We make welding equipment and sell it through dealers, who keep asking for a robotic station for beams, box columns and panels.
Please design a welding cell: a six-axis arm that travels on a floor track, with its welding gear and an operator's console.

1. We expect to sell 150 a year at a middle price. Cost matters, but not at the expense of steady welds.
2. The arm reaches 2,010 mm to the wrist centre and carries 12 kg on an ISO 9409-1-50-4-M6 flange. With the track at rest it repeats within 0.05 mm.
3. It travels at least 0.9 m along the work, at 500 mm/s. Dealers will want longer tracks later, with the same drive.
4. The fixed track with its feet fits a floor strip of 3.2 by 1.3 m. The whole cell weighs at most 1,300 kg.
5. It welds at 350 A with 1.2 mm wire, fed at 1 to 25 m/min. It follows the seam, cleans its own torch, and its 300 mm spool is reached without tools.
6. The site gives 400 V three-phase fused at 40 A, 6 bar air and shielding gas.
7. It works among spatter and grinding dust. The arm is sealed to IP56 up to the shoulder and to IP67 from the elbow outward.
8. The arm may not drop when power fails, and a trapped person can be freed with the drives dead. A carriage that runs away at full speed is stopped without damage.
9. The console suits a standing operator and rolls through a 0.9 m doorway.
10. We are a fabrication and machine shop. Our press brake takes 1,250 mm. Our mill is shorter than a track of this kind or its carriage, but our slideway grinder takes both.

# The design

**What the brief loads**

1. Three cases size the cell: the arm stretched level with 12 kg, the arm braking hard, and the carriage running into its end. The moving mass is about 590 kg (estimated).

**Where the reach comes from**

2. *Arm on a pedestal.* Straight on the carriage, the shoulder would be only 415 mm up, and the level arm would strike the welding gear behind it, which is 570 mm high. A pedestal of 0.37 m lifts it clear.

3. *Links.* The shoulder lies 235 mm out from the first axis, the upper arm is 720 mm, and the forearm is 1,034 mm with a 210 mm offset. Reach is 235 + 720 + √(210² + 1,034²) = 2,010 mm.

4. *Welding gear on the carriage.* On the floor, its hose package would grow with every longer track. On board, the package keeps one length. The torch cleaner rides along too, so it is always at the same place for the arm.

**A straight track without a long mill**

5. *Frame.* Two 254 x 101.6 x 6.35 mm box beams stand on six feet. An iron bed of the same outline with 20 mm walls would add about 320 kg and pass 1,300 kg. With the whole carriage on one beam, midway between feet 1,200 mm apart, the sag is 5,800 x 1,200³ / (48 x 210,000 x 34.6 million) = 0.03 mm.

6. *Accuracy by grinding.* Bars for rails and rack are welded on, then ground in one holding with both edges of a datum strip. The rear rail and the rack are set against that strip, and the front rail is set parallel by dial gauge.

7. *Guides.* Six size 35 blocks run on rails 360 mm apart. The shoulder's 2,700 N m peak gives 2,700 / 0.36 = 7.5 kN a side, against 49 kN for one block.

8. *Rack and pinion.* A screw's whirling speed falls with the square of its length, so longer tracks would need a new drive. A rack is simply continued. The 72 mm pinion turns at 133 rpm for 500 mm/s, so the motor behind its 20:1 gearbox turns at 2,650 of 3,000 rpm. Force is 12 x 20 x 0.8 / 0.036 = 5.3 kN; 590 kg and the rotor, which acts like 440 kg more, need 5.2 kN at 5 m/s².

9. *Ends.* Travel is 1,050 mm. A switch trips 5 mm past it, and a hydraulic shock absorber comes 7 mm later. The carriage brings ½ x 590 x 0.5² = 74 J and the motor's rotor about 55 J. A rubber buffer of 200 J would take these 129 J, but not a motor that still pushes with up to 6.9 kN. The drive's torque limit must hold it to that, which is the gearbox's 250 N m at the pinion: with the drive's full 21 A, three times the rated current, it would push with about 3 x 5.3 = 16 kN and overrun the absorber too. Over the absorber's 25 mm stroke, 6.9 kN makes 129 + 6,900 x 0.025 = 302 J, of the 400 J that it takes at no more than 20 kN. The gearbox also brakes the rotor: at an even 0.5² / (2 x 0.025) = 5 m/s² it bears (6,900 + 440 x 5) x 0.036 = 328 N m, over its 250 N m. At 20 kN the stop's upright bears 20,000 x 48 / 6,828 = 141 MPa at its foot, under the 225 MPa of its steel at that thickness, and less beside the absorber's hole. The absorbers pass through the uprights, each clamped by a nut on both faces, so they cost no travel.

**Six joints, each against its load**

10. J1 to J3 have cycloidal reducers, whose own main bearings carry the links. J4 to J6 have hollow strain-wave units, which leave room for leads.

- J1: 1,080 N m. The stretched arm has about 175 kg m², so it reaches 148°/s in 0.4 s.
- J2: about 960 N m estimated to hold level, of 1,080. That saves a counterbalance.
- J3: up to 412 N m estimated in the worst pose, of 412. This is the tightest joint.
- J4: about 32 N m estimated, of 118.
- J5: 35 N m. That holds 12 kg at 35 / (12 x 9.81) = 0.30 m from the wrist centre, or nearly 0.2 m ahead of the flange once the wrist's own weight is counted.
- J6: 18 N m, or 12 kg at 0.15 m off its axis.

11. *Materials.* Base and turret are ductile iron: they are stiff, and their weight doesn't load J2. The links beyond, up to the wrist, are cast A356 aluminium, since every kilogram there does.

12. *Wrist.* The J5 motor sits back in the forearm and drives by belt, which keeps the wrist slim. The 24 mm torch lead runs through a 26 mm bore in J6. Led outside, it would wind round the wrist over ±220°.

**Leads that move**

13. In the base, an 18 mm power and a 14 mm signal cable roll in separate lanes as J1 turns. An energy chain serves the carriage.

14. The 28 mm hose package is held only by two clamps on the upper arm. A free bow of 1,165 mm above them serves J3 and J4, and one of 1,785 mm below serves J1 and J2. More clamps would force tighter bends.

**Stopping and freeing**

15. Every motor has a spring brake. On a stop the drives ramp down and shut the brakes. The safety relay cuts the brakes' supply after 0.4 s, and drive torque and contactors 0.1 s later. A key switch then opens one brake at a time, while a button is held. J2 and J3 are slung first, or the arm would fall; the hand hoist for that isn't in the model yet. The key switch's 24 V come from a battery in the console, since a feed from the mains would be dead in a power cut. All seven brakes together draw 4.1 A, so the battery's 1.5 Ah hold any one of them open for at least 1.5 / 4.1 = 0.37 h.

**How it is made at 150 a year**

- Arm castings: sand-cast. The number repays patterns but not dies. They have 4 mm of machining stock and mostly 1.5° of draft.
- Track and carriage: sawn box and cut plate, welded, then ground where rails, blocks and pedestal seat.
- Guards: three lengths, of 800, 1,200 and 800 mm, to suit the press brake.
- Enclosures and console: laser-cut and bent sheet, powder-coated.
- Gears: hobbed, induction-hardened on the teeth and ground.
- Bought: motors, reducers, rails, rack, welding units, console electrics, hoses and fasteners.

**Assembly and service**

1. Weld and grind the frame, then level it on its feet.
2. Fit rack, rails, blocks and stops, then the deck with the power source already on it, the rail drive and the chain.
3. Bolt on the pedestal through holes in its top plate, then the base with the turret. J1 is turned to zero to reach two of the base's screws.
4. Add upper arm, elbow, forearm and wrist.
5. Thread the leads, grease, and close the covers.
6. Mount the rest of the welding gear. Lay the hose package untwisted with J4 at zero.
7. Wire the console, test the stop circuit, and master each of the arm's axes with a pin gauge.

In service, grease nipples serve J1 to J3. A bent J1 stop pin is driven out from the connector box.

**Check against the brief**

1. Price: not costed.
2. Reach: met, 2,010 mm. Payload: to be tested, since J3 has nothing to spare. Before release its moment must be worked out from weighed parts; above 412 N m it needs a larger reducer. Repeatability of 0.05 mm: to be tested.
3. Travel: met, 1,050 mm. Speed: met, by the gearing above. Longer tracks: met, with the same drive.
4. Floor strip: met, 2,874 mm over the shock absorbers by 1,150 mm over the feet. At the right end of travel the cleaner overhangs the track by 210 mm, above the floor. Mass: about 1,100 kg estimated, to be weighed.
5. Wire speed: met, 1 to 25 m/min by the feeder's rating. Welding current: 350 A by the power source's rating, but its duty cycle isn't stated and must be asked of its maker. Seam tracking and torch cleaning: fitted, to be tested. Spool access: met, by a hinged door without a lock.
6. Supply: met, 18,500 / (1.73 x 400) = 27 A of 40 A. The cleaner takes the air, and the feeder's valve the gas.
7. Sealing: to be tested. The motors of J1 to J4 stand in the open, and their specification must still name IP56 or IP67.
8. Holding and freeing: to be tested on the first cell, with the hand hoist that must still be added. J2's brake must hold 960 / 121 = 7.9 N m, and its rating is still to be confirmed. The console's battery feeds the key switch and its button, so a brake can be opened in a power cut too. Runaway: the shock absorbers suffice by their rating, with 302 J of their 400 J even if the motor still pushes at its drive's torque limit. Whether the gearbox stays whole isn't shown: its maker must allow 328 N m for an emergency stop, or a larger one is needed.
9. Doorway: met, 682 mm deep with its cables off. Buttons stand about 1.23 m above the floor.
10. Shop limits: met, with bends up to 1,200 of 1,250 mm and the long seats ground.

The lower hose bow is a weak spot. It can be nipped between turret and enclosures when J1 passes about +140°, and it can sag onto the carriage's leads when the upper arm leans more than 30° back. The controller keeps J1 below +120°, which work in front of the track never needs to pass. The sag isn't cured yet: a smooth rest on the pedestal must carry the bow over the leads without clamping it. The first cell is to show where it sits, and the model doesn't have it.

design.py (build123d, millimetres) builds the pieces and their assembly, and ends with product, the parts list, where each made piece names the folder of its shop programs. Its other words: bodies: what moves as one, the first standing still; joins: how the copies of a body hold; joints: a tree, each at 0 in the pose drawn; couples: gears, screws, belts and cables; cables: drawn only; order: each copy with the way it comes from, and how far; show: about six seconds of the product at work; yearly: how many are made in a year; spec: the ratings, loads, sizes and flows of such a product; drives: what moves each axis; tools: tool points with their payload. Part 1 of 6:

FILE: design.py
"""Arc welding cell: a six-axis arm of 2,010 mm reach and 12 kg payload on a servo carriage, with its track, welding gear and console."""
import math
from bisect import bisect
from collections import defaultdict, namedtuple
from contextlib import contextmanager
from functools import cache
from itertools import accumulate

from build123d import *


# ---------------------------------------------------------------- axes
ARM_X, ARM_Z = 45, 800  # middle of the arm's base face
SHOULDER_OUT, SHOULDER_UP = 235, 415  # J2 from the base face
UPPER_ARM = 720  # J2 to J3
ELBOW_OFFSET, FOREARM = 210, 1034  # J3 to the wrist centre
WRIST = 100  # wrist centre to tool flange
SWING, DIP, ROLL = -45, 37.7, -24  # J1, J3 and J4 as the arm stands
RAIL_TRAVEL = (-100, 950)

# ---------------------------------------------------------------- standards
THIN, SHEET, COVER, PLATE_5, PLATE_6, PLATE_10, PLATE_13, PLATE_19, PLATE_25 = 1.52, 1.9, 3.04, 4.76, 6.35, 9.53, 12.7, 19.05, 25.4
BEND_RADIUS = {THIN: 1.6, SHEET: 2.5, COVER: 4}
PITCH = {3: 0.5, 4: 0.7, 5: 0.8, 6: 1, 8: 1.25, 10: 1.5, 12: 1.75, 16: 2, 24: 3}
CLEARANCE = {3: 3.4, 4: 4.5, 5: 5.5, 6: 6.6, 8: 9, 10: 11, 12: 13.5, 16: 17.5, 24: 26}
CAP_HEAD = {3: (5.5, 2.5), 4: (7, 3), 5: (8.5, 4), 6: (10, 5), 8: (13, 6), 10: (16, 8), 12: (18, 10), 16: (24, 14)}  # ISO 4762: head, key
BUTTON_HEAD = {3: (5.7, 1.65, 2), 4: (7.6, 2.2, 2.5), 5: (9.5, 2.75, 3), 6: (10.5, 3.3, 4)}  # ISO 7380: head, height, key
NUT = {4: (7, 3.2), 10: (16, 8.4), 12: (18, 10.8), 24: (36, 21.5)}  # ISO 4032: flats, height
NYLON_COLLAR = {4: (6.6, 5), 10: (15, 11.4), 12: (16.9, 14.4)}  # ISO 10511 for M4, then ISO 7040: collar, height
WASHER = {3: (3.1, 6.4, 1), 4: (4.1, 7.2, 1), 5: (5.3, 10, 1), 6: (6.4, 12, 1.6), 8: (8.4, 16, 1.6), 10: (10.5, 20, 2), 12: (13, 24, 2.5), 16: (17, 30, 3)}  # bonded seals to M4, then ISO 7089
CLINCH = {4: (5.4, 7.9), 5: (6.4, 8.7)}  # self-clinching nuts: hole, body
LIMITER = {4: (7, 6), 6: (10, 5)}  # knurled steel sleeves that take the screws' load in printed pieces: outside, length
PRESS = 0.03  # a hole into which a dowel is pressed is reamed so much under; the other end slips into H7
DOWEL_SEAT, BIG_DOWEL = 6 - PRESS, (10, 24)
DIAMOND_PIN, DIAMOND_HEAD, DIAMOND_LAND, DIAMOND_WAIST = (6, 16), 5.97, 1.2, 4  # beside a round dowel or a pilot it sets only the turn, and takes up 0.05 of their distance
GAUGE, GAUGE_DEPTH = 6, 6  # each axis is mastered by a gauge whose two pins enter a pair of H7 holes, one in each link, at its zero
GROOVE_W, GROOVE_DEPTH = 3.2, 1.5  # squeezes a 2 mm O-ring by a quarter
GASKET_T, GASKET = 1.5, 1.2  # as cut, and as squeezed
KEY = {14: (5, 2.3), 19: (6, 2.8), 22: (6, 2.8), 32: (10, 3.3)}  # DIN 6885: width, depth in the hub
PLAY, BACKLASH = 0.04, 0.1  # off every pilot and spigot; off every tooth
LIP_SQUEEZE, SEAL_PRESS = 0.8, 0.3  # a seal's lip on its shaft; a rubber-cased seal's diameter over its seat's
LEAD_IN = 0.6  # chamfer at the mouth of every seat
EDGE_BREAK = 0.3  # on the cut edges of panels and plates that are too big to tumble, and are dressed by hand before coating
REAMER_ROOM = 0.55  # a drill goes so much deeper than the reamer after it
STOCK, DRAFT, LEAST_DRAFT = 4, 1.5, 1.1  # castings: machining stock, and draft in degrees


def ring(d, count, start=0, centre=(0, 0)):
    """Places on a bolt circle."""
    turns = [math.radians(start + 360 * k / count) for k in range(count)]
    return [(centre[0] + d / 2 * math.cos(t), centre[1] + d / 2 * math.sin(t)) for t in turns]


def grid(across, along):
    return [(a, b) for a in across for b in along]


def both(size, centre=0):
    return (centre - size, centre + size)


def row(first, pitch, count):
    return [first + k * pitch for k in range(count)]


def shifted(points, centre):
    return [(a + centre[0], b + centre[1]) for a, b in points]


# ---------------------------------------------------------------- bought drives, to catalogue sizes
Servo = namedtuple("Servo", "flange plate pilot circle bolt shaft reach body cap cap_length end_screw rating grams")
LARGE = Servo(130, 12, 110, 145, 8, 22, 55, 145, 86, 45, 6, "2.5 kW 12 N m, to 3000 rpm", 11000)  # rail, J1, J2
MEDIUM = Servo(100, 10, 95, 115, 6, 19, 45, 125, 80, 40, 6, "1.5 kW 4.8 N m, to 5000 rpm", 5600)  # J3
ROLL_SERVO = Servo(60, 7, 50, 70, 4, 14, 30, 100, 54, 25, 5, "400 W 1.27 N m, to 6000 rpm", 1700)  # J4
BEND_SERVO = Servo(60, 7, 50, 70, 4, 14, 20, 72, 54, 20, 5, "200 W 0.64 N m, to 6000 rpm", 1200)  # J5
SHAFT_COLLAR = 5  # every motor shaft's shoulder, from its flange
Hollow = namedtuple("Hollow", "flange plate pilot body bore journal hub hub_top stator brake encoder rating grams")  # the last three lengths are from its flange
TWIST_SERVO = Hollow(74, 5.5, 57, 56, 29, 35, 42, 9, 64, 82, 93, "100 W 0.32 N m, to 6000 rpm", 1050)  # J6
TWIST_MOTOR_BOLTS, TWIST_HUB_BOLTS, TWIST_BEARING = ring(66, 3, 180), ring(36, 4, 45), (TWIST_SERVO.journal, 44, 5)
TWIST_PLUG = (12, 15, 27)  # thread, outside, and its seat's distance from the motor's axis

Cycloid = namedtuple("Cycloid", "d spigot spigot_length flange length web out case_circle case_bolt out_circle out_bolt gear ratio rating grams")
BIG_RV = Cycloid(203, 160, 14, 22, 58, 24, 138, 184, 8, 108, 10, 36, 121, "size 110, 1080 N m", 14500)  # J1, J2
SMALL_RV = Cycloid(159, 128, 12, 18, 48, 20, 104, 146, 6, 80, 8, 32, 126, "size 42, 412 N m", 6300)  # J3
RV_BOLTS, RV_PILOT, RV_ORING = 12, 4, 56  # screws in each circle; how deep the output sits in its link; the O-ring under the output

Wave = namedtuple("Wave", "ring ring_length d flange boss ring_circle out_circle bolt shaft bore stick sleeve liner way ratio rating grams")
ROLL_WAVE = Wave(110, 22, 142, 22, 3, 98, 130, 5, 48, 35, 24, 51, 32, 28, 80, "size 32, 118 N m", 3100)  # J4
BEND_WAVE = Wave(70, 14, 90, 14, 0, 60, 82, 3, 30, 19, 14, 25, 18, 16, 80, "size 20, 44 N m", 900)  # J5
WAVE_BOLTS, SHAFT_BOLTS, WAVE_INPUT = 8, 4, 5  # screws in a ring and in a shaft; width of the input bearing
TWIST_D, TWIST_LENGTH, TWIST_OUT, TWIST_REACH, TWIST_RATIO = 93, 18, 55, 33, 80  # J6 hollow strain-wave unit, size 20
TWIST_CASE_BOLTS, TWIST_OUT_BOLTS, TWIST_DOWEL, TWIST_CAM = ring(84, 6, 30), ring(42, 8, 22.5), (21, 0), 6

# ---------------------------------------------------------------- track
TRACK = 2800
BEAM_W, BEAM_H, TUBE_WALL, BEAM_Y, BEAM_LOW = 101.6, 254, 6.35, 180, 76
BEAM_LENGTH, BEAM_TOP, BEAM_FACE = TRACK - 2 * PLATE_6, BEAM_LOW + BEAM_H, BEAM_Y + BEAM_W / 2
TIE_H, TIE_LENGTH = 152.4, 2 * BEAM_Y - BEAM_W
STATIONS = (-1200, 0, 1200)
OUTRIGGER_W, OUTRIGGER_L, GUSSET_H, GUSSET_X, FOOT_OUT = 140, 325, 70, 50, 280
FOOT_D, FOOT_H, ANCHOR_AT, ANCHOR_WAY = 128, 160, (0, 47), 30  # drill, M12 anchor and socket pass through the outrigger
# The mill is shorter than track and deck: the seats of rails, rack and blocks are welded on in a jig and then ground in one holding on a slideway grinder
SEAT_BAR, GRIND, SEAT_W, RACK_SEAT_W, RACK_SEAT_Y = 15.875, 0.45, 63.5, 95.25, 118
DATUM_BAR, DATUM_H = 25.4, 5  # a strip between the rear rail and the rack, against which both are set
SEAT_T, DATUM_W = SEAT_BAR - GRIND, DATUM_BAR - 2 * GRIND
SEAT_TOP = BEAM_TOP + SEAT_T
RAIL_W, RAIL_H, RAIL_PITCH = 34, 29, 80  # size 35 profile rail
RAILS = {"Front rail": (-BEAM_Y, 2640), "Rear rail": (BEAM_Y, 2780)}  # place and length: the front one ends at the stops
RAIL_SCREWS = {name: row(-round(length / RAIL_PITCH - 1) * RAIL_PITCH / 2, RAIL_PITCH, round(length / RAIL_PITCH)) for name, (_, length) in RAILS.items()}
BLOCK_W, BLOCK_L, BLOCK_H, BLOCK_X = 70, 112, 55, (-1100, -220, 268)
BLOCK_SCREWS = grid(both(25), both(25))
PAD_L, PAD_T, HEAD_WAY = 100, PLATE_6 - GRIND, 16  # a ground pad on each block; the screws' heads bear on it, down in the deck
DATUM_Y = BEAM_Y - RAIL_W / 2 - DATUM_W / 2
DATUM_PLUGS = grid(row(-1375, 125, 23), [0])
RACK_MODULE, RACK_TEETH, RACK_SIZE, PINION_TEETH = 2, 220, 24, 36
RACK_Y = DATUM_Y - DATUM_W / 2 - RACK_SIZE + RACK_MODULE
PINION_AT = (-1060, RACK_Y - RACK_MODULE * PINION_TEETH / 2)
RACK_PITCH = math.pi * RACK_MODULE
RACK_START = PINION_AT[0] - 26 * RACK_PITCH
RACK_SCREWS = [(RACK_START + x, RACK_Y + 14) for x in row(10 * RACK_PITCH, 20 * RACK_PITCH, 11)]
STOP_X, STOP_H, STOP_FOOT, STOP_SCREWS = 1362, 80, (-31, 40), grid([24], both(16))  # from the upright's inner face
BUFFER_D, BUFFER_L, BUFFER_BODY, BUFFER_Z = 45, 50, (-75, 20), 48  # a shock absorber of 25 stroke, clamped in the upright by two nuts; at full speed the carriage brings 74 J, the motor's rotor 55 J, and a motor that still pushes 173 J
STRIKER = (19.05, 22.225)  # deepens each end of the deck where it meets the buffer
GUARD_LINE = [(0, 161), (0, 250), (-178, 402), (-178, 443)]  # from the beam's face
GUARD_END, GUARD_MIDDLE = 800, 1200  # three lengths, since the brake takes 1,250
GUARD_GROUP = grid(both(14), (189, 231))
TRAY_X, TRAY_LENGTH, TRAY_W, TRAY_Z = 600, 800, 130, 170
TRAY_SCREWS = grid(row(-360, 240, 4), [TRAY_Z + 50])
SWITCH_X, SWITCH_SLOT, SWITCH_GAP = 1305, 16, 2  # the deck trips a limit switch 5 past its range and 7 before the buffer

# ---------------------------------------------------------------- carriage
DECK_X, DECK_Y, DECK_LOW = (-1200, 350), 240, SEAT_TOP + BLOCK_H + PAD_T
DECK_TOP = DECK_LOW + PLATE_25
PEDESTAL, COLUMN, COLUMN_WALL, RIB_X, RIB_H = 380, 241.3, 9.525, 58, 235
PEDESTAL_T, PEDESTAL_LAND = PLATE_25 - GRIND, 400  # both plates are ground after welding, and so is the deck under the foot
COLUMN_LENGTH = ARM_Z - DECK_TOP + GRIND - 2 * PEDESTAL_T
PEDESTAL_SCREWS, DRIVER_WAY = grid(both(160), row(-105, 105, 3)) + grid([0], both(160)), 25  # each is driven through a hole in the top plate
PEDESTAL_DOWELS = [(160, -160), (-160, 160)]
HOSE_ARM, HOSE_ARM_LENGTH, HOSE_ARM_AT, HOSE_POST, HOSE_POST_LENGTH = 50.8, 230, (60, 575), 31.75, 192
DRIVE_PLATE, GEARBOX, GEARBOX_PILOT, GEARBOX_SHAFT, GEARBOX_RATIO = (150, 220), 130, 110, 32, 20
GEARBOX_AXIS, GEARBOX_INPUT = 82, 95  # motor's axis above the flange, and its face from the output axis
DRIVE_SCREWS = grid(both(55), both(92))
GEARBOX_SCREWS = ring(160, 4, 45)
PINION_W, PINION_HUB, PINION_LOW = 24, 16, SEAT_TOP + 1
PINION_ROOM, PINION_GUARD_SCREWS = 44, grid(both(36), [-57])  # about the pinion
LOW_X, LOW_W, LOW_D, LOW_H, LOW_LIP = -950, 405, 440, 180, 24
LOW_SCREWS = grid(both(LOW_W / 2 + 15), both(110))
SOURCE_X, SOURCE_W, SOURCE_D, SOURCE_H, SOURCE_FOOT = -580, 260, 480, 502, 31
SOURCE_SCREWS, SOURCE_SOCKETS = grid(both(95), both(80)), (110, 200)
TALL_AT, TALL_W, TALL_D, TALL_H, TALL_LIP = (-304, -18), 283, 440, 570, 24
TALL_SCREWS = grid(both(TALL_W / 2 - 15), both(100))
TALL_BACK_SCREWS = grid(both(TALL_W / 2 - 16), (40, 229)) + [(16 - TALL_W / 2, 545)]
TALL_NOTCH = ((-84, 120), 374)  # behind the arm's connector box, so that its cover comes off
COOLER, COOLER_BACK, COOLER_TAB = (225, 400, 205), 232, 6  # its rear face, with outlet grille, filler and couplings, stands outside the enclosure
COOLER_SCREWS = grid(both(70), [COOLER_BACK + 11])
TALL_INLETS = grid(both(95), row(60, 16, 16))  # 0.04 m2 for the cooler's 0.1 m3 of air a second
SPOOL_D, SPOOL_W, SPOOL_AT = 300, 100, (50, 405)
SPOOL_HINGE, SPOOL_HINGE_Z, SPOOL_SILL, SPOOL_SWING = -114, (300, 490), 250, 140  # the door at the back ends at the power source
SPOOL_SCREWS = ring(70, 4, 45, SPOOL_AT)
CLEANER_AT, POST, POST_LENGTH = (458, -106), 63.5, 398
CLEANER_FOOT = (-175, 100, -36, 210)  # about the post
CLEANER_SCREWS = grid((-160, -125), (-16, 185))
CLEANER_Z = DECK_TOP + PLATE_19 + POST_LENGTH + PLATE_5
CHANNEL_X, CHANNEL_W, CHANNEL_H = (-38, 54), 112, 339
REAMER_SCREWS = grid([36], (215, 285))
HOPPER_LINE, HOPPER_W = [(60, 12), (60, -14), (88, -74), (150, -74), (178, -14), (178, 12)], 104
CHAIN_Y, CHAIN_D, CHAIN_MOVING, CHAIN_FIXED = 298, 42, -850, 250
CHAIN_BRACKET_SCREWS, CHAIN_END_SCREWS = grid(both(35), [DECK_Y - 12]), grid([0], both(42))

# ---------------------------------------------------------------- base (origin: middle of its foot)
BASE_D, BASE_H, BASE_WALL, FOOT_SQUARE, FOOT_T, BASE_PARTING, TROUGH_FLOOR = 318, 240, 10, 330, 22, -2, 16
BASE_SCREWS = grid(both(140), both(140))
BASE_DOWELS = [(105, -145), (-105, 145)]
BOX_BACK, BOX_Y, BOX_H = -200, 90, 190  # connector box
BOX_SCREWS = grid(both(81), (25, 95, 165))
POWER_THREAD, SIGNAL_THREAD = 32, 25
SOCKETS = {POWER_THREAD: (-172, 65), SIGNAL_THREAD: (-172, 130)}  # on the box's far side
STOP_AT, BASE_EARTH, BASE_GAUGE = (-180, 0), (-172, 166), (0, 200)
STOP_PIN, STOP_SLEEVE, STOP_PIN_H, STOP_BOSS = 24, 28, 30, 36  # bears the drive's peak at 240 MPa, and bends 35 degrees under the 590 J of a runaway
HARNESS_D, SIGNAL_D = 18, 14  # through J1 the motors' 24 power cores run in the one, and 32 for brakes and encoders in the other; those of J3 to J6 go on in one like the first
CLAMP_REACH, CLAMP_AXIS, SIGNAL_REACH, SIGNAL_AXIS = 22, 16, 20, 14
POWER_CLAMP, SIGNAL_CLAMP = (106, 250), (126, 272)  # radius and angle of their screws in the trough
DRAIN_Z, DRAIN_TUBE, DRAIN_FACE = 8.5, 8, FOOT_SQUARE / 2 - 2  # J1's old grease leaves at the foot's far side
V_RING = 309  # closes the gap under the turret
J1_MOUNT = 280  # the reducer's flange against the turret
J1_OUT = J1_MOUNT - BIG_RV.length
J1_HEADS = J1_OUT - 20
BOARD, BOARD_T, BOARD_Z, STANDOFF = (120, 100), 1.6, 83, 12
BRAKE_PLUGS, INLET_PLUG, BACKUP_PLUG = grid(row(-42, 16, 6), [36]), (-20, -8), (-27, -36)  # pin 1 of each, on the board
BOARD_SCREWS = grid(both(55), both(45))
CELL_AT, CELL_PEG = (-5, -36), 2.64  # the AA holder's plus pin, and its two pegs
CELL_PEGS = shifted([(2.75, 6), (49.23, -6)], CELL_AT)

# ---------------------------------------------------------------- turret (same origin)
J2_AT = (SHOULDER_OUT, SHOULDER_UP)
TURRET_D, TURRET_LOW, TURRET_BODY, J1_MOTOR = 330, BASE_H + 2, 230, 338
DUCT_BACK, DUCT_Y, DUCT_RISERS = -195, 60, grid([-127], both(19))  # cable duct at the turret's rear
DUCT_SCREWS = grid(both(50), (272, 322))
DUCT_TOP, DUCT_SIDE = (-150, 0), (-162, 293)  # cable glands
DUCT_BLOCK, BREAKOUT, BREAKOUT_SCREWS = (0, 293), (36, 26, 66), grid(both(11), [0])
J2_CUP_D, J2_RIM, J2_MOTOR, J2_MOUNT = 248, -65, 4, 34
J2_OUT = J2_MOUNT + BIG_RV.length
NECK_POCKET = [(117, 268, 8), (204, 268, 8), (150, 313, 60), (117, 362, 60), (104, 402, 4), (93, 392, 5), (93, 313, 7), (117, 313, 4)]  # on the far side
TURRET_CLAMP, TURRET_CLAMP_Z = (0, 134), 264
SCALLOPS, SCALLOP_D, SCALLOP_FLOOR = [p for p in ring(320, 16, 11.25) if p[1] < -120 or 120 < p[1] < 140], 40, 252  # round the rim, where duct, neck and clamp leave room
J2_GAUGE = (52, 132)  # from J2

# ---------------------------------------------------------------- upper arm (origin: J2; along z)
ARM_PARTING, ARM_FAR, ARM_WALL = 102, 137, 8
ARM_ROWS = [(z, -half, half, 70, 135, 6, ARM_PARTING) for z, half in ((40, 100), (110, 94), (170, 88), (250, 84), (340, 82), (480, 81), (605, 85), (695, 88))]
ARM_HOLLOW, HUB_FLARE, GAUGE_LAND = (82, UPPER_ARM - 66), 13, 11  # the hollow's end walls; the walls' roots at the hubs; the wall behind the J2 gauge hole
J3_CUP_D, J3_RIM, J3_MOTOR, J3_MOUNT = 194, -40, 31, 55
J3_OUT = J3_MOUNT + SMALL_RV.length
Hub = namedtuple("Hub", "z d mount reducer heads pocket")
HUBS = (Hub(0, 226, J2_MOUNT, BIG_RV, J2_OUT + 20, 186), Hub(UPPER_ARM, 190, J3_MOUNT, SMALL_RV, J3_OUT + 17, 150))
WINDOWS, WINDOW_D, WINDOW_BOSS = (240, 500), 52, 96  # core holes on the far side
WINDOW_CIRCLE = 76
HOSE_D, HOSE_CLAMP_REACH, HOSE_CLAMP_AXIS = 28, 28, 22  # the welding hose package
HOSE_SQUEEZE = 1  # its clamps close so much under its diameter, so that each bow keeps its length
LOWER_BOW, UPPER_BOW = (110, 560, 380), (-210, 70, ELBOW_OFFSET)  # where its free bows stand: behind the pedestal (from the deck) and behind the elbow (from J3)

# ---------------------------------------------------------------- elbow (origin: J3; x along the forearm)
ELBOW_PARTING, WEB_TOP, GEAR_CASE = 35, 128, 79
ROLL_MODULE, ROLL_PINION, ROLL_WHEEL, ROLL_FACE = 1.5, 30, 60, 12  # the pinion passes through the bore of its motor's pilot
J4_AT = (0, ELBOW_OFFSET)
J4_MOTOR_AT = (-ROLL_MODULE * (ROLL_PINION + ROLL_WHEEL) / 2, ELBOW_OFFSET)
J4_DOME_AT = (ELBOW_PARTING, ELBOW_OFFSET + 60)
J4_MOTOR, GEAR_ROOM, J4_SPLIT, J4_MOUNT, J4_FRONT = 233, 243, 272, 284, 304
J4_OUT = J4_MOUNT + ROLL_WAVE.ring_length + ROLL_WAVE.flange
J4_SCREWS = shifted([(-107, 0), (-55, 50), (-55, -48), (29, 91), (69, 12), (63, -28)], J4_AT)
J4_DOWELS = shifted([(66, 65), (-22, -65)], J4_AT)
J4_SEAL, J4_PLUGS = (32, 44, 7), shifted([(41, 71), (-90, 0)], J4_AT)  # grease filler and drain
BARREL_BACK, BARREL_Y, BARREL_TOP, BARREL_BORE = 152, (-35, 52), 276, 50
HOOD_SCREWS = shifted([(8, 42), (30, -22)], J4_AT)
HOOD_ROWS = [(58, -27, 42, -41, 34, 3, 2), (108, -33, 50, -45, 60, 3, 7), (BARREL_BACK, -34, 51, -45, 64, 3, 8)]
JUNCTION = [(114, 6, 8), (208, 88, 10), (208, 166, 10), (166, 166, 10), (166, 112, 8), (66, 98, 5), (104, 56, 60)]  # cable room in the web
JUNCTION_RIM = [(106, -20, 7), (220, 80, 8), (220, 178, 10), (154, 178, 10), (154, 123, 8), (38, 107, 5), (96, 50, 70)]
JUNCTION_SCREWS = [(112, -5), (214, 86), (213, 171), (160, 171), (56, 103)]
JUNCTION_GLAND, JUNCTION_BLOCK, WEB_GLANDS = (180, 100), (132, 74), grid(both(16, 132), [74])
LEAD_WAY, LEAD_WAY_TOP = (192, 0), BARREL_TOP - 2  # drilled from above through the barrel into the cable room, and plugged

# ---------------------------------------------------------------- forearm and wrist arm (origin: above J3, on the J4 axis)
SEAM, FOREARM_WALL = 635, 7
# Rows: x, lowest, highest, far side, near side, fullness (near, far), parting.
SEAM_ROW = (-80, 62, -64, 64, (2.5, 2.5), 0)
FOREARM_ROWS = [(J4_OUT - 8, -72, 72, -72, 72, (2, 2), 0), (345, -71, 71, -71, 71, (2, 2), 0), (405, -64, 64, -63, 63, (2, 2), 0), (480, -63, 62, -61, 61, (2.2, 2.2), 0),
                (560, -69, 61, -62, 62, (2.4, 2.4), 0), (SEAM - 4, *SEAM_ROW), (SEAM + 8, *SEAM_ROW)]
WRIST_ARM_END = 57
WRIST_ARM_ROWS = [(SEAM - 8, *SEAM_ROW), (SEAM + 2, *SEAM_ROW), (670, -104, 61, -96, 64, (2.7, 4), 0), (715, -114, 60, -124, 62, (3, 6), 0), (765, -109, 58, -128, 58, (3, 7), 0),
                  (830, -93, 48, -128, 50, (3, 7), 0), (900, -78, 32, -128, 44, (3, 7), 0), (955, -68, 34, -128, 40, (3, 7), 0), (1000, -60, 48, -128, 40, (3, 7), 0),
                  (FOREARM + WRIST_ARM_END, -WRIST_ARM_END, WRIST_ARM_END, -128, 40, (3, 7), 0)]
BORE_AT, BORE_D, BORE_NECK, SEAM_WALL, LIP = (0, 19), 66, 34, 14, 4  # the bore that opens in the oval mouth, through which the seam's screws are reached
NECK_CAP = (37, 7)  # shuts that bore off from the forearm
SEAM_SCREWS = ring(52, 6, 0, BORE_AT)
SEAM_DOWELS = grid(both(44), [-4])
FLUTES, FLUTE_W = ((-8, -61.5), (-25, -60), (-42, -55.5)), 7  # beside the seam: height, floor
LEAD_HOLE = (0, -48)
FEEDER_PADS, FEEDER_SEAT = (396, 611), 68
PAD_SCREWS = grid(FEEDER_PADS, both(30))
FEEDER_X, FEEDER_Y, FEEDER_Z = (408, 598), 60, (80, 238)
FEEDER_SCREWS = grid((435, 571), both(48))
FORK_INNER, BELT_FLOOR, FORK_OUTER = 56, 67, 100
SCOOP_FROM, SCOOP_TO, SCOOP_LEAN = 596, 880, 112
LIGHTENING = [(794, -24, 8), (794, -78, 8), (890, -60, 8), (890, -24, 8)]
J5_AT = (FOREARM, 0)
J5_FLAT = 32  # the reducer's flange against the wrist body
J5_MOUNT = J5_FLAT + BEND_WAVE.flange + BEND_WAVE.ring_length
BELT_LENGTH, BELT_PITCH, BELT_W, BELT_T, PULLEY_TEETH = 750, 5, 9, 1.8, 28  # HTD 5M
PULLEY_D, PULLEY_Y = BELT_PITCH * PULLEY_TEETH / math.pi - 1.14, 72
BELT_SPAN, J5_MOTOR_DROP = (BELT_LENGTH - BELT_PITCH * PULLEY_TEETH) / 2, 55
J5_MOTOR_AT = (FOREARM - math.sqrt(BELT_SPAN**2 - J5_MOTOR_DROP**2), -J5_MOTOR_DROP)
MOTOR_PLATE_SCREWS = [(44, -3), (44, 19), (-20, 47)]  # clear of the belt's two runs
LEAD_POSTS, LEAD_POST_EYE, WRIST_LEAD = [(812, -2), (940, -16)], 27, 7  # hold the J6 lead off the belt
WRIST_ARM_GAUGE = (54.5, (FOREARM, 80))
BREATHER_AT, BREATHER_FACE = (710, 10), -110  # under the belly; lets the sealed motor room warm up and cool down
BELT_ROOM = [(690, 8, 22), (790, 14, 60), (900, 6, 200), (985, 20, 30), (1012, 40, 20), (1075, 40, 40), (1075, -40, 40), (1000, -42, 60), (790, -86, 60), (770, -94, 20), (690, -94, 16)]
BELT_COVER = [(682, 22, 30), (790, 30, 60), (900, 20, 200), (978, 32, 30), (1008, 50, 30), (1084, 50, 49), (1084, -50, 49), (1002, -52, 60), (792, -97, 60), (772, -102, 20), (682, -102, 24)]
BELT_COVER_SCREWS = [(720, 17), (810, 21), (930, 17), (1066, 32), (1066, -32), (950, -58), (830, -83), (740, -98)]

# ---------------------------------------------------------------- wrist (origin: wrist centre; x toward the tool)
WRIST_D, WRIST_BACK, WRIST_ROOM = 108, -50, 58
TORCH_LEAD, WAY, LINER = 24, 26, 28  # the torch's lead runs through the hollow wrist, in a liner that turns with the flange
J6_MOTOR, J6_MOUNT = 48, 54
CASE_FRONT, J6_OUT, LINER_END = J6_MOUNT + TWIST_LENGTH, J6_MOUNT + TWIST_REACH, WRIST_BACK - 4
WRIST_FRONT, NOSE_GAP, NOSE_PLAY = CASE_FRONT + 2, 0.3, 0.15  # the nose ring stays clear of the wrist body, and so clamps the reducer's case
WRIST_CAP_SCREWS, WRIST_ORING, CAP_SEAL = ring(78, 3, 180), 63, (LINER, 35, 4)
J5_OUT_BOLTS = [p for p in ring(BEND_WAVE.out_circle, 12) if min(map(abs, p)) > 1]
FLANGE_D, FLANGE_RECESS, FLANGE_SCREWS, FLANGE_DOWEL = 63, 31.5, ring(50, 4, 45), (0, 25)  # ISO 9409-1-50-4-M6
FLANGE_SEAL, FLANGE_PILOT = (TWIST_OUT, 63, 5), 33

# ---------------------------------------------------------------- torch (origin: tool flange)
MOUNT_T, MOUNT_Y, SENSOR_AT, SENSOR_D, SENSOR_END = 14, 33, (0, -44), 40, 98
SENSOR_SCREWS, SENSOR_PEGS, PEG = ring(26, 3, -90, SENSOR_AT), ring(26, 3, 90, SENSOR_AT)[1:], (6, 5)
TORCH_AT, TORCH_D, TORCH_BODY, NECK_D, NECK_BEND, NECK_ANGLE, NECK_END = (0, 0), 44, (63, 188), 16, 255, 38, 112
TORCH_INLET, TORCH_COLLAR, TORCH_DOWEL = 52, 4, (0, -29)  # the collar stops on the clamp, and its dowel sets the neck's turn
CLAMP_T, CLAMP_SLIT = 24, 4
BRACKET_SCREWS = grid([MOUNT_T / 2], (0, 29))
TRACKER_LINE = [(62, 58, 6), (70, 90, 6), (102, 116, 6), (160, 80, 8), (172, 38, 6), (100, 38, 10)]
TRACKER_SCREWS = [(95, 65), (140, 58)]

# ---------------------------------------------------------------- console (origin: on the floor, under the middle of its front)
CONSOLE_AT, CONSOLE_W, CONSOLE_D, CONSOLE_LOW, CONSOLE_TOP = (-2038, -400), 800, 600, 97, 1548
CONSOLE_IN = CONSOLE_W / 2 - SHEET
BROW, CROWN = (-60, 1062), (90, CONSOLE_TOP)  # lower and upper edge of the sloped face
SLOPE = math.degrees(math.atan2(CROWN[0] - BROW[0], CROWN[1] - BROW[1]))
DOORS_W, DOORS_Z, DOOR_GAP, DOOR_DEPTH = 744, (146, 880), 3, 16
DOOR_W, DOOR_H = DOORS_W / 2 - 1.5 * DOOR_GAP, DOORS_Z[1] - DOORS_Z[0] - 2 * DOOR_GAP
PANE, PANE_T, PANE_Z, LATCH_AT = (180, 175), 4, 697, (-50, 510)
PANE_LAND, PANE_STUD, PANE_WASHER = 20, 12, (4.3, 9, 0.8)  # each pane is held from behind on eight weld studs
PANE_STUDS = [p for p in grid(*[row(-(size + PANE_LAND) / 2, (size + PANE_LAND) / 2, 3) for size in PANE]) if any(p)]
HINGE_X, HINGE_Z, DOOR_SWING = DOORS_W / 2 - DOOR_GAP / 2, (250, 776), {"left door": 198, "right door": 180}  # the right door ends at the track's guard
MULLION_Y, CAM_REACH, CAM_T, TONGUE_Z = (20, 50), 62, 3, 600  # the lock's cam turns behind the mullion
DRAWER_Z, DRAWER_W, DRAWER_DEPTH, DRAWER_PULL, SLIDE_T, SLIDE_H = (925, 1001), 712, 320, 220, 12.7, 36
SLIDE_Z, SLIDE_SCREWS = 940, (60, 280)
SHELF_Z, SHELF_BACK, SHELF_GROMMET = (921, 1003), 362, (60, 982)  # a welded sleeve shuts the drawer off from the live parts
SCREEN, SCREEN_AT, PANEL, PANEL_AT = (495, 325), (140, 275), (225, 148), (-226, 360)  # places on the sloped face
BUTTONS, STOP_BUTTON = [(x, 178) for x in (-372, -282, -234, -186, -138)], (-330, 178)  # start, hold, reset, override and brake release
CAM_SWITCHES, CAM_PLATE, CAM_BODY = {"Main switch": (300, 1300), "Release selector": (300, 1150)}, 90, (60, 75)  # on the left side
CAM_SCREWS = grid(both(38), both(38))
VENT, VENT_AT = (440, 140), (320, 185)
CASTOR_X, CASTOR_Y, EYE_X, EYE_Y = 300, (95, 520), 345, (135, 545)
CASTORS, EYES = grid(both(CASTOR_X), CASTOR_Y), grid(both(EYE_X), EYE_Y)
BRACE_W, BRACE_H = 60, 22  # channels behind the castors and the eye bolts
BACK_SCREWS = grid(row(-360, 240, 4), (CONSOLE_LOW + 17, CONSOLE_TOP - 17))
CONSOLE_GLANDS = grid(row(-315, 70, 10), [180])
CHASSIS_Y, CHASSIS_Z = 420, (246, 890)
Module = namedtuple("Module", "label w d h grams case at")
MODULES = {
    "Large drive": Module("servo drive 400 V 3 kW 7 A, 21 A peak, STO, two-channel safe brake output, EtherCAT", 85, 190, 200, 2800, "aluminium", grid((-290, -190, -90, 55), [735])),
    "Small drive": Module("servo drive 400 V 0.5 kW 2 A, 6 A peak, STO, two-channel safe brake output, EtherCAT", 55, 160, 170, 1200, "aluminium", grid(row(135, 65, 3), [735])),
    "Braking resistor": Module("braking resistor 40 ohm 500 W with thermal switch", 60, 35, 150, 900, "aluminium", [(338, 735)]),
    "Breaker": Module("main breaker 3-pole 400 V 40 A", 54, 75, 90, 400, "PC-ABS V0", [(-340, 530)]),
    "Contactor": Module("contactor 400 V 40 A, 24 V coil, mirror contacts", 55, 110, 90, 600, "PC-ABS V0", grid((-275, -195), [530])),
    "Drive breaker": Module("breaker 3-pole 400 V 20 A", 54, 75, 90, 380, "PC-ABS V0", grid((-125, -65), [530])),
    "Encoder battery": Module("battery box 3.6 V for the rail motor's multi-turn encoder", 24, 40, 90, 60, "PC-ABS V0", [(-20, 530)]),
    "Supply": Module("power supply 400 V to 24 V 20 A", 65, 125, 125, 900, "aluminium", [(45, 530)]),
    "Fuse block": Module("eight-way electronic fuse 24 V, 1 to 6 A", 36, 98, 90, 200, "PC-ABS V0", [(106, 530)]),
    "PLC": Module("PLC 24 V with EtherCAT inputs, outputs and welder relays", 200, 80, 100, 900, "PC-ABS V0", [(240, 530)]),
    "Earth block": Module("earth terminal block, 12 ways, 10 mm2", 50, 45, 70, 180, "brass", [(-340, 340)]),
    "Mains filter": Module("three-phase mains filter 400 V 40 A", 90, 90, 140, 1900, "steel", [(-262, 340)]),
    "Welder breaker": Module("breaker 3-pole 400 V 25 A", 54, 75, 90, 380, "PC-ABS V0", [(-182, 340)]),
    "Supply breaker": Module("breaker 3-pole 400 V 6 A", 54, 75, 90, 360, "PC-ABS V0", [(-120, 340)]),
    "Wrist breaker": Module("breaker 3-pole 400 V 10 A", 54, 75, 90, 360, "PC-ABS V0", [(-58, 340)]),
    "Release battery": Module("buffer battery 24 V 1.5 Ah, fused, with charger", 24, 100, 140, 600, "PC-ABS V0", [(-17, 340)]),
    "Safety relay": Module("two-channel safety relay 24 V with timed, force-guided 8 A contacts, reset and override inputs", 45, 110, 100, 300, "PC-ABS V0", [(50, 340)]),
    "Computer": Module("industrial PC and seven-axis motion controller 24 V 60 W", 260, 90, 150, 3500, "aluminium", [(225, 340)]),
}

# ================================================================ sketches and features
# A sketch across X has the coordinates (y, z), across Y (x, z), across Z (x, y). A "way" such as "-Y" is where a face looks.
CUT, KEEP = Mode.SUBTRACT, Mode.INTERSECT
X, Y, Z = Vector(1, 0, 0), Vector(0, 1, 0), Vector(0, 0, 1)
AXES = {"X": (X, Y, Z), "Y": (Y, X, Z), "Z": (Z, X, Y)}
SKETCH_PLANE = {"X": Plane.YZ, "Y": Plane.XZ, "Z": Plane.XY}
CENTRE = [(0, 0)]


def sign(way):
    return 1 if way[0] == "+" else -1


def spot(way, level, at=(0, 0)):
    """The plane at a place on a face, with its z out of the face."""
    normal, u, v = AXES[way[1]]
    return Plane(normal * level + u * at[0] + v * at[1], x_dir=u, z_dir=normal * sign(way))


def outline(*corners):
    """A polygon through corners (a, b), or (a, b, radius) where one is rounded."""
    points, runs = [Vector(c[0], c[1]) for c in corners], []
    for k, corner in enumerate(corners):
        here = points[k]
        if len(corner) == 2:
            runs.append([here])
            continue
        back, on = (points[k - 1] - here).normalized(), (points[(k + 1) % len(points)] - here).normalized()
        half, radius = math.radians(back.get_angle(on)) / 2, corner[2]
        leg = radius / math.tan(half)
        runs.append([here + back * leg, here + (back + on).normalized() * (radius / math.sin(half) - radius), here + on * leg])
    return joined(runs)


def joined(runs):
    """The face inside a row of points and three-point arcs, with straight lines between them."""
    edges = []
    for run, following in zip(runs, runs[1:] + runs[:1]):
        if len(run) == 3:
            edges.append(Edge.make_three_point_arc(*run))
        if (following[0] - run[-1]).length > 1e-6:
            edges.append(Edge.make_line(run[-1], following[0]))
    return Face(Wire(edges))


def hull(*circles):
    """The taut line round circles (a, b, radius), given anticlockwise."""
    normals = [math.atan2(q[1] - p[1], q[0] - p[0]) - math.acos((p[2] - q[2]) / math.dist(p[:2], q[:2])) for p, q in zip(circles, circles[1:] + circles[:1])]
    runs = []
    for k, (a, b, radius) in enumerate(circles):
        sweep = (normals[k] - normals[k - 1]) % math.tau
        runs.append([Vector(a + radius * math.cos(t), b + radius * math.sin(t)) for t in row(normals[k - 1], sweep / 2, 3)])
    return joined(runs)


def rectangle(across, along, radius=0):
    corners = [(across[0], along[0]), (across[1], along[0]), (across[1], along[1]), (across[0], along[1])]
    return outline(*[(*c, radius) if radius else c for c in corners])


def disc(d, at=(0, 0)):
    return Face(Wire.make_circle(d / 2, Plane((*at, 0))))


def hexagon(flats):
    return outline(*ring(flats / math.cos(math.pi / 6), 6))


def placed(axis, level, sketch):
    return (SKETCH_PLANE[axis] * sketch).moved(Location(AXES[axis][0] * level))


def prism(axis, sketch, low, high, mode=Mode.ADD):
    """Extrudes a sketch, or a list of them, along an axis."""
    extrude([placed(axis, low, s) for s in (sketch if isinstance(sketch, list) else [sketch])], amount=high - low, dir=AXES[axis][0], mode=mode)


def block(xs, ys, zs, radius=0, mode=Mode.ADD):
    prism("Z", rectangle(xs, ys, radius), *zs, mode)


def rods(axis, d, low, high, at=CENTRE, mode=Mode.ADD):
    prism(axis, [disc(d, p) for p in at], low, high, mode)


def turned(axis, profile, at=(0, 0), mode=Mode.ADD):
    """Revolves a profile of (radius, level) corners about an axis."""
    plane = spot("+" + axis, 0, at)
    revolve(plane * (Plane.XZ * outline(*profile)), Axis(plane.origin, plane.z_dir), mode=mode)


def sleeve(bore, d, low, high):
    return [(bore / 2, low), (d / 2, low), (d / 2, high), (bore / 2, high)]


def drafted(axis, sketch, low, parting, high, edge=0, draft=DRAFT):
    """A lump of a casting: the sketch at the parting, tapering to both sides, with its ends rounded."""
    face, along = placed(axis, parting, sketch), AXES[axis][0]
    face = face if face.normal_at().dot(along) > 0 else -face
    with BuildPart() as lump:
        for side, length in ((face, high - parting), (-face, parting - low)):
            if length:
                extrude(side, amount=length, taper=draft)
        if edge:
            ends = [f for f in lump.faces().filter_by(Axis((0, 0, 0), along)) if abs(f.center().dot(along) - parting) > 1e-3]
            fillet([e for f in ends for e in f.edges()], edge)
    return lump.part


def folded(axis, line, thickness, low, high):
    """Sheet that lies to the left of a line and is bent at each of its corners."""
    points, inner = [Vector(*p) for p in line], BEND_RADIUS[thickness]
    ways = [(q - p).normalized() for p, q in zip(points, points[1:])]
    right, left = [], []
    for point, before, after in zip(points, ways[:1] + ways, ways + ways[-1:]):
        over = point + Z.cross(before + after) * (thickness / (1 + before.dot(after)))
        turn = before.cross(after).Z
        radii = [[], []] if abs(turn) < 1e-9 else [[inner + thickness], [inner]][:: 1 if turn > 0 else -1]
        right.append((point.X, point.Y, *radii[0]))
        left.append((over.X, over.Y, *radii[1]))
    prism(axis, outline(*right, *left[::-1]), low, high)


def tube(axis, w, h, wall, low, high):
    """Rolled box section."""
    prism(axis, rectangle(both(w / 2), both(h / 2), 2 * wall), low, high)
    prism(axis, rectangle(both(w / 2 - wall), both(h / 2 - wall), wall), low, high, CUT)


def teeth(module, count):
    """A 20 degree involute spur gear, with a tooth on +x."""
    pitch, angle = module * count / 2, math.radians(20)
    base, tip, root = pitch * math.cos(angle), pitch + module, pitch - 1.25 * module
    involute = lambda r: math.tan(math.acos(min(base / r, 1))) - math.acos(min(base / r, 1))
    half = lambda r: (math.pi * module / 2 - BACKLASH) / (2 * pitch) + involute(pitch) - involute(r)
    polar = lambda r, t: Vector(r * math.cos(t), r * math.sin(t))
    runs = []
    for middle in row(0, math.tau / count, count):
        runs += [[polar(r, middle - half(r)) for r in (root, pitch, tip)], [polar(r, middle + half(r)) for r in (tip, pitch, root)]]
    return joined(runs)


def keyway(shaft, low, high):
    width, depth = KEY[shaft]
    block((0, shaft / 2 + depth), both(width / 2), (low, high), mode=CUT)


def key(shaft, low, high):
    width, depth = KEY[shaft]
    block((0, shaft / 2 + depth - 0.3), both(width / 2 - 0.01), (low, high))


# What is machined. Holes are drilled from a level; a seat (round) and a flat are cut down to their floor, from a height above it.
Holes = namedtuple("Holes", "way level at d depth pitch reamed sink", defaults=(0, False, 0))
Seat = namedtuple("Seat", "way floor at d height mouth", defaults=(None,))  # mouth: the level at which a fit has its lead-in
Chamfer = namedtuple("Chamfer", "way level at d")  # the lead-in of a bore that is cut from its other end
Groove = namedtuple("Groove", "way level at bore")  # for an O-ring of that bore, in a face
Flat = namedtuple("Flat", "way floor across along height radius", defaults=(10,))


def tapped(way, level, at, size, depth, pitch=None):
    return Holes(way, level, at, size, depth, pitch or PITCH[size])


def tapped_through(way, level, at, size, wall, pitch=None):
    return tapped(way, level, at, size, wall + 2 * (pitch or PITCH[size]), pitch)


def cleared(way, level, at, size, wall):
    return Holes(way, level, at, CLEARANCE[size], wall + 0.5)


def clinched(way, level, at, size, wall):
    """Holes for self-clinching nuts."""
    return Holes(way, level, at, CLINCH[size][0], wall + 0.5)


def doweled(way, level, at, pressed):
    """Holes for the large dowels."""
    d, length = BIG_DOWEL
    return Holes(way, level, at, d - PRESS * pressed, length / 2 + (not pressed), reamed=True, sink=d + 1)


def gauged(way, level, at, depth=GAUGE_DEPTH):
    return Holes(way, level, [at], GAUGE, depth, reamed=True)


def drill_of(holes):
    """The drill's diameter, and how deep its full diameter goes."""
    if holes.pitch:
        return round(holes.d - holes.pitch + 0.01, 1), holes.depth + 2 * holes.pitch
    return (round(holes.d - (0.2 if holes.d <= 13 else 0.5), 1), holes.depth + REAMER_ROOM) if holes.reamed else (holes.d, holes.depth)


def machine(features):
    """Cuts holes, seats and flats into the piece that is being built."""
    for f in features:
        if isinstance(f, Flat):
            prism(f.way[1], rectangle(f.across, f.along, f.radius), *sorted((f.floor, f.floor + f.height * sign(f.way))), CUT)
            continue
        r = f.bore / 2 + 1 if isinstance(f, Groove) else f.d / 2
        if isinstance(f, Groove):
            level, profile = f.level, sleeve(2 * r - GROOVE_W, 2 * r + GROOVE_W, -GROOVE_DEPTH, 0)
        elif isinstance(f, Chamfer):
            level, profile = f.level, [(0, 0), (r + LEAD_IN, 0), (r - LEAD_IN, -2 * LEAD_IN), (0, -2 * LEAD_IN)]
        elif isinstance(f, Seat):
            level, profile = f.floor, [(0, 0), (r, 0), (r, f.height), (0, f.height)]
            if f.mouth is not None:
                deep = abs(f.mouth - f.floor)
                profile = [(0, 0), (r, 0), (r, deep - LEAD_IN), (r + LEAD_IN, deep), (0, deep)]
        else:
            level, (drill, deep) = f.level, drill_of(f)
            mouth = [(f.sink / 2, 0), (r, r - f.sink / 2)] if f.sink else [(r, 0)]
            step = [(drill / 2, -f.depth), (drill / 2, -deep)] if deep > f.depth else []
            profile = [(0, 0), *mouth, (r, -f.depth), *step, (0, -deep - 0.3 * drill)]
        cutter = Solid.revolve(Plane.XZ * outline(*profile), 360, Axis.Z)
        with Locations(*[spot(f.way, level, p).location for p in f.at]):
            add(cutter, mode=CUT)


def threads(features):
    """The threads of a bought piece."""
    ends = [(f, spot(f.way, f.level, p)) for f in features if isinstance(f, Holes) and f.pitch for p in f.at]
    return [{"male": False, "d": f.d, "pitch": f.pitch, "from": list(p.origin), "to": list(p.origin - p.z_dir * f.depth)} for f, p in ends]


def motor_bolts(servo, centre=(0, 0)):
    return ring(servo.circle, 4, 45, centre)


def case_bolts(reducer, centre=(0, 0)):
    return ring(reducer.case_circle, RV_BOLTS, 15, centre)


def out_bolts(reducer, centre=(0, 0)):
    return ring(reducer.out_circle, RV_BOLTS, 15, centre)


def wave_bolts(circle, centre=(0, 0)):
    return ring(circle, WAVE_BOLTS, 180 / WAVE_BOLTS, centre)


# ================================================================ flowing bodies
def section(x, y0, y1, z0, z1, n, mid, slope, side):
    """The outline across X at x: y0 to y1 wide at height mid, z0 to z1 high. n: 2 an ellipse, 3 full, 6 nearly square; (above, below) if they differ. Both halves lean in from mid by slope, the draft."""
    y, half, edges = (y0 + y1) / 2, (y1 - y0) / 2, []
    for high, power in zip((z1 - mid, z0 - mid), n if isinstance(n, tuple) else (n, n)):
        if abs(high) < 1e-6:
            edges.append(Edge.make_line((x, y1, mid), (x, y0, mid)))
            continue
        lean = min(slope * abs(high), 0.6 * half)
        turns = [k * math.pi / 400 for k in range(401)]
        rise = [abs(math.sin(t)) ** (2 / power) if 0 < k < 400 else 0 for k, t in enumerate(turns)]
        fine = [Vector(x, y + (half - lean * r) * math.copysign(abs(math.cos(t)) ** (2 / power), math.cos(t)), mid + high * r) for t, r in zip(turns, rise)]
        run = [0, *accumulate((b - a).length for a, b in zip(fine, fine[1:]))]
        spots = [(bisect(run, s := run[-1] * k / 12) - 1, s) for k in range(1, 12)]
        points = [fine[0], *(fine[i] + (fine[i + 1] - fine[i]) * ((s - run[i]) / (run[i + 1] - run[i])) for i, s in spots), fine[-1]]
        ways = [Vector(0, -lean, way * high).normalized() * (run[-1] / 12) for way in (1, -1)]
        edges.append(Edge.make_spline(points, ways, parameters=list(range(13)), scale=False))
    return Wire([edges[side < 0], Edge.make_line((x, y0, mid), (x, y1, mid))] if side else edges)


def rounded(s, depth, how):
    """Rows that close the end s over depth: a "dome", a barrel about "y" or "z" (which narrows at its tip, for draft), or "flat" with an edge of that radius."""
    x, y0, y1, z0, z1, n, mid = s
    y, out = (y0 + y1) / 2, []
    for f in (0.12, 0.2, 0.3, 0.4, 0.5, 0.6, 0.7, 0.8, 0.87, 0.93, 0.97, 0.99, 1):
        fy, fz = {"dome": (f, f), "y": (1, f), "z": (f, 1 - (1 - f) ** 4 * 1.3), "flat": (1, 1)}[how]
        edge = abs(depth) * (1 - f) * (how == "flat")
        out.append((x + depth * (1 - math.sqrt(1 - f * f)), y + (y0 - y) * fy + edge, y + (y1 - y) * fy - edge, mid + (z0 - mid) * fz + edge, mid + (z1 - mid) * fz - edge, n, mid))
    return out

def even(rows):
    """Rows at even steps, on curves that pass through the given ones and never overshoot them: a loft through uneven sections bulges."""
    flat = [(*r[:5], *(r[5] if isinstance(r[5], tuple) else (r[5], r[5])), r[6]) for r in rows]
    steps = [math.hypot(b[0] - a[0], max(abs(v - u) for u, v in zip(a[1:5], b[1:5]))) for a, b in zip(flat, flat[1:])]
    rates = [[(v - u) / h for u, v in zip(a, b)] for a, b, h in zip(flat, flat[1:], steps)]
    slopes = [rates[0], *([2 * p * q / (p + q) if p * q > 0 else 0 for p, q in zip(a, b)] for a, b in zip(rates, rates[1:])), rates[-1]]
    out, count = [], min(max(round(sum(steps) / 15), 20), 40)
    for i in range(count):
        s, k = i * sum(steps) / (count - 1), 0
        while k < len(steps) - 1 and s > steps[k]:
            s, k = s - steps[k], k + 1
        t, h = s / steps[k], steps[k]
        r = [(1 + 2 * t) * (1 - t) ** 2 * a + t * (1 - t) ** 2 * h * p + t * t * (3 - 2 * t) * b + t * t * (t - 1) * h * q for a, b, p, q in zip(flat[k], flat[k + 1], slopes[k], slopes[k + 1])]
        out.append((*r[:5], (r[5], r[6]), r[7]))
    return out


def laid(rows, wall, start, end, past):
    rows = [(*r[:5], r[5] if len(r) > 5 else 2.5, r[6] if len(r) > 6 else (r[3] + r[4]) / 2) for r in rows]
    if wall:
        slope = lambda k, i: (rows[min(k + 1, len(rows) - 1)][i] - rows[max(k - 1, 0)][i]) / (rows[min(k + 1, len(rows) - 1)][0] - rows[max(k - 1, 0)][0])
        rows = [(r[0], *(r[i] + wall * math.hypot(1, slope(k, i)) * (1 if i % 2 else -1) for i in range(1, 5)), *r[5:]) for k, r in enumerate(rows)]
    for way, how in ((1, start), (-1, end)):
        first, rest = (rows[0], rows[1:]) if way > 0 else (rows[-1], rows[-2::-1])
        first = (first[0] + way * (wall if how else -past * bool(wall)), *first[1:])
        rows = ((rounded(first, way * max(how[0] - wall, 1), how[1]) if how else [first]) + rest)[::way]
    return even(rows)


def body(rows, wall=0.0, start=None, end=None, side=0, past=1.0, draft=1.5, at=Plane.XY):
    """A smooth solid along X through rows (x, y0, y1, z0, z1, n, mid); n and mid may be left off; mid = z0 (a flat bottom) is for solid bodies with square or dome ends only.
    start, end: (depth, "dome", "y", "z" or "flat") closes that end inside the first or last x, round or with an edge radius, and the next row lies further in than depth; None cuts it square and leaves it open.
    With wall: the room inside, which runs past an open end. side: 1 or -1 gives only what lies above or below mid; a room then reaches 1 past it, so that a half shell is the one less the other. at: where X, Y and Z lie."""
    rows = [(*r[:6], r[6] - side * bool(wall)) for r in laid(rows, wall, start, end, past)]
    near = [(rows[max(k - 1, 0)], rows[min(k + 1, len(rows) - 1)]) for k in range(len(rows))]
    steep = [min(math.hypot(1, max(abs(b[1] - a[1]), abs(b[2] - a[2])) / (b[0] - a[0])), 4) for a, b in near]
    return Solid.make_loft([at * section(*r, math.tan(math.radians(draft)) * s, side) for r, s in zip(rows, steep)])


# ================================================================ the arm's castings
# Each has its outside as the pattern gives it, with stock; its rooms, which cores leave; and what is then machined.
# Where a machined face runs out into the cast skin, its edge is broken 0.2 to 0.5 by hand before painting. That break is not drawn
def casting(outside, rooms, features):
    with BuildPart() as part:
        add(outside)
        for room in rooms:
            add(room, mode=CUT)
        machine(features)
    return part.part


@cache
def base_outside():
    lean = (BASE_H - FOOT_T) * math.tan(math.radians(LEAST_DRAFT))
    with BuildPart() as part:
        add(drafted("Z", rectangle(both(FOOT_SQUARE / 2), both(FOOT_SQUARE / 2), 26), -STOCK, BASE_PARTING, FOOT_T))
        turned("Z", [(0, 5), (BASE_D / 2 + 4, 5), (BASE_D / 2 + 4, FOOT_T - 1), (BASE_D / 2, FOOT_T + 5), (BASE_D / 2 - lean, BASE_H + STOCK), (0, BASE_H + STOCK)])
        add(drafted("Z", rectangle((BOX_BACK - STOCK - 2, -100), both(BOX_Y + STOCK + 2), 10), -STOCK, BASE_PARTING, BOX_H, draft=LEAST_DRAFT))
    return part.part


@cache
def base_rooms():
    """The trough in which the harness rolls round the column as J1 turns, with the connector box."""
    outer, top = BASE_D / 2 - BASE_WALL, J1_OUT + RV_PILOT + STOCK
    with BuildPart() as trough:
        turned("Z", [(89, TROUGH_FLOOR, 8), (outer, TROUGH_FLOOR, 8), (outer - 4, BASE_H + 10), (0, BASE_H + 10), (0, top), (85, top, 4)])
        prism("X", rectangle(both(BOX_Y - 18), (28, BOX_H - 20), 10), BOX_BACK - 20, -110)
        prism("X", rectangle(both(STOP_PIN), (BOX_H - 2 - STOP_BOSS, BOX_H + 10), 8), BOX_BACK - 20, -outer - 1, CUT)
        rods("Y", 20, outer - 8, outer + 10, [BASE_GAUGE], CUT)
    with BuildPart() as hollow:
        turned("Z", [(0, -10), (78, -10), (69, J1_HEADS - 3, 5), (0, J1_HEADS - 3)])
    return trough.part, hollow.part


# Holes that hold the casting on the mill's plate. The pedestal then covers the outer four
J1_DRAINS = ring(36, 4)
BASE_FIXTURE = [Holes("-Z", -STOCK, ring(236, 4, 45), 6.6, 21), tapped_through("-Z", J1_HEADS - 3, J1_DRAINS, 8, 31, 1)]
BASE_CUTS = [
    Flat("-Z", 0, (BOX_BACK - 25, FOOT_SQUARE / 2 + 25), both(FOOT_SQUARE / 2 + 15), STOCK + 6),
    Seat("-Z", J1_HEADS, out_bolts(BIG_RV), 18, 8),
    Seat("+Z", BASE_H, CENTRE, BASE_D + 8, STOCK + 1),
    Seat("+Z", J1_OUT + RV_PILOT, CENTRE, 180, STOCK + 1),
    Seat("+Z", J1_OUT, CENTRE, BIG_RV.out, RV_PILOT, J1_OUT + RV_PILOT),
    Groove("+Z", J1_OUT, CENTRE, RV_ORING),
    cleared("+Z", J1_OUT, out_bolts(BIG_RV), 10, J1_OUT - J1_HEADS),
    Seat("+Z", FOOT_T - 2, BASE_SCREWS, 32, 4),
    cleared("-Z", 0, BASE_SCREWS, 16, FOOT_T),
    doweled("-Z", 0, BASE_DOWELS, False),
    tapped_through("-Z", 0, [ring(2 * radius, 1, angle)[0] for radius, angle in (POWER_CLAMP, SIGNAL_CLAMP)], 6, TROUGH_FLOOR),
    Seat("+Z", BOX_H - 2, [STOP_AT], STOP_SLEEVE + 2, 4),
    Holes("+Z", BOX_H - 2, [STOP_AT], STOP_PIN - PRESS, STOP_BOSS + 1, reamed=True),
    Chamfer("+Z", BOX_H - 2, [STOP_AT], STOP_PIN - PRESS),
    Flat("-X", BOX_BACK, both(BOX_Y + 20), (-12, BOX_H + 12), STOCK + 6),
    tapped("-X", BOX_BACK, BOX_SCREWS, 5, 11),
    *[Seat("+Y", BOX_Y, [at], size + 13, 9) for size, at in SOCKETS.items()],
    *[tapped_through("+Y", BOX_Y, [at], size, 18, 1.5) for size, at in SOCKETS.items()],
    Seat("+Y", BOX_Y, [BASE_EARTH], 20, 9),
    tapped("+Y", BOX_Y, [BASE_EARTH], 6, 11),
    Seat("+Y", DRAIN_FACE, [(0, DRAIN_Z)], 15, 4),
    Holes("+Y", DRAIN_FACE, [(0, DRAIN_Z)], DRAIN_TUBE + 1, 88),
    tapped("+Y", DRAIN_FACE, [(0, DRAIN_Z)], 10, 10, 1),
    gauged("+Y", BASE_D / 2 - 3, BASE_GAUGE),
]


def make_base():
    return casting(base_outside(), base_rooms(), BASE_FIXTURE + BASE_CUTS)


@cache
def turret_outside():
    low, rim, waist = TURRET_LOW - STOCK, TURRET_D / 2, TURRET_BODY / 2
    with BuildPart() as part:
        turned("Z", [(0, low - 6), (rim, low - 6), (rim, 256, 4), (waist + 1, 261, 6), (waist, 324, 10), (0, 334)])
        add(drafted("Y", rectangle(both(rim + 10), (low - 3, 350)), -rim - 1, 0, rim + 1), mode=KEEP)
        prism("X", outline((67, 310, 6), (130, 307), (130, 350), (67, 350)), -130, 130, CUT)  # the upper arm passes here when it leans back
        add(drafted("Y", rectangle(both(68), (300, J1_MOTOR + STOCK + 2), 5), -66, 0, 66, 3))  # J1 motor pad
        add(drafted("Y", rectangle((DUCT_BACK - STOCK - 2, -98), (246, 340), 9), -DUCT_Y, 0, DUCT_Y, 5))
        add(drafted("Y", hull((*J2_AT, J2_CUP_D / 2 + 2), (92, 392, 10), (92, 264, 10), (192, 260, 14)), J2_RIM, 0, J2_MOUNT - 4, 4))
        turned("Y", [(0, 10), (118, 10), (117, J2_MOUNT + STOCK), (0, J2_MOUNT + STOCK)], J2_AT)
        add(drafted("Y", outline((173, 270), (173, 202, 5), (204, 202, 5), (210, 270)), -15, 0, 15, 3))  # J1 stop lug
        add(drafted("Y", outline((171, 270), (171, 224, 5), (208, 224, 5), (212, 270)), -26, 0, 26, 3))  # its root, which passes over the stop pin
        add(drafted("Y", Pos(*J2_AT) * outline((20, 105), (72, 90), (72, 142, 9), (36, 148, 9)), -12, 0, 26, 3))  # lifting and zeroing lug
        add(drafted("Y", rectangle(both(18), (250, TURRET_CLAMP_Z + STOCK + 3), 3), 0, 0, TURRET_CLAMP[1] + 26))  # harness clamp pad
    return part.part


@cache
def turret_rooms():
    """The J1 reducer's room, the J2 motor's cup, the cable duct and the pocket in the neck."""
    with BuildPart() as reducer_room:
        turned("Z", [(0, 225), (101, 225), (100, J1_MOUNT - STOCK, 4), (BIG_RV.spigot / 2 - STOCK, J1_MOUNT - STOCK), (BIG_RV.spigot / 2 - STOCK, J1_MOUNT + 10, 4),
                     (LARGE.pilot / 2 - STOCK, J1_MOUNT + 10), (LARGE.pilot / 2 - STOCK, J1_MOTOR + 12), (0, J1_MOTOR + 12)])
    with BuildPart() as cup:
        turned("Y", [(0, J2_RIM - 8), (113, J2_RIM - 8), (110, J2_MOTOR - STOCK, 8), (LARGE.pilot / 2 - STOCK, J2_MOTOR - STOCK), (LARGE.pilot / 2 - STOCK - 1, J2_MOUNT + 12), (0, J2_MOUNT + 12)], J2_AT)
    with BuildPart() as duct:
        prism("X", rectangle(both(42), (260, 326), 8), DUCT_BACK - 14, -114)
    return reducer_room.part, cup.part, duct.part, drafted("Y", outline(*NECK_POCKET), J2_RIM + 12, J2_MOUNT + 6, J2_MOUNT + 6, 3)


def drive_seats(way, mount, motor, at, reducer, servo):
    """A reducer's spigot and its motor's pilot, which are bored in line from the reducer's side."""
    step, through = mount - sign(way) * (reducer.spigot_length + 1), motor - sign(way)
    return [Seat(way, step, at, reducer.spigot, abs(mount - step), mount), Seat(way, through, at, servo.pilot, abs(step - through), step)]


J1_NIPPLE, J2_NIPPLE, J3_NIPPLE = (0, -73), (SHOULDER_OUT, SHOULDER_UP + 73), (0, -57)
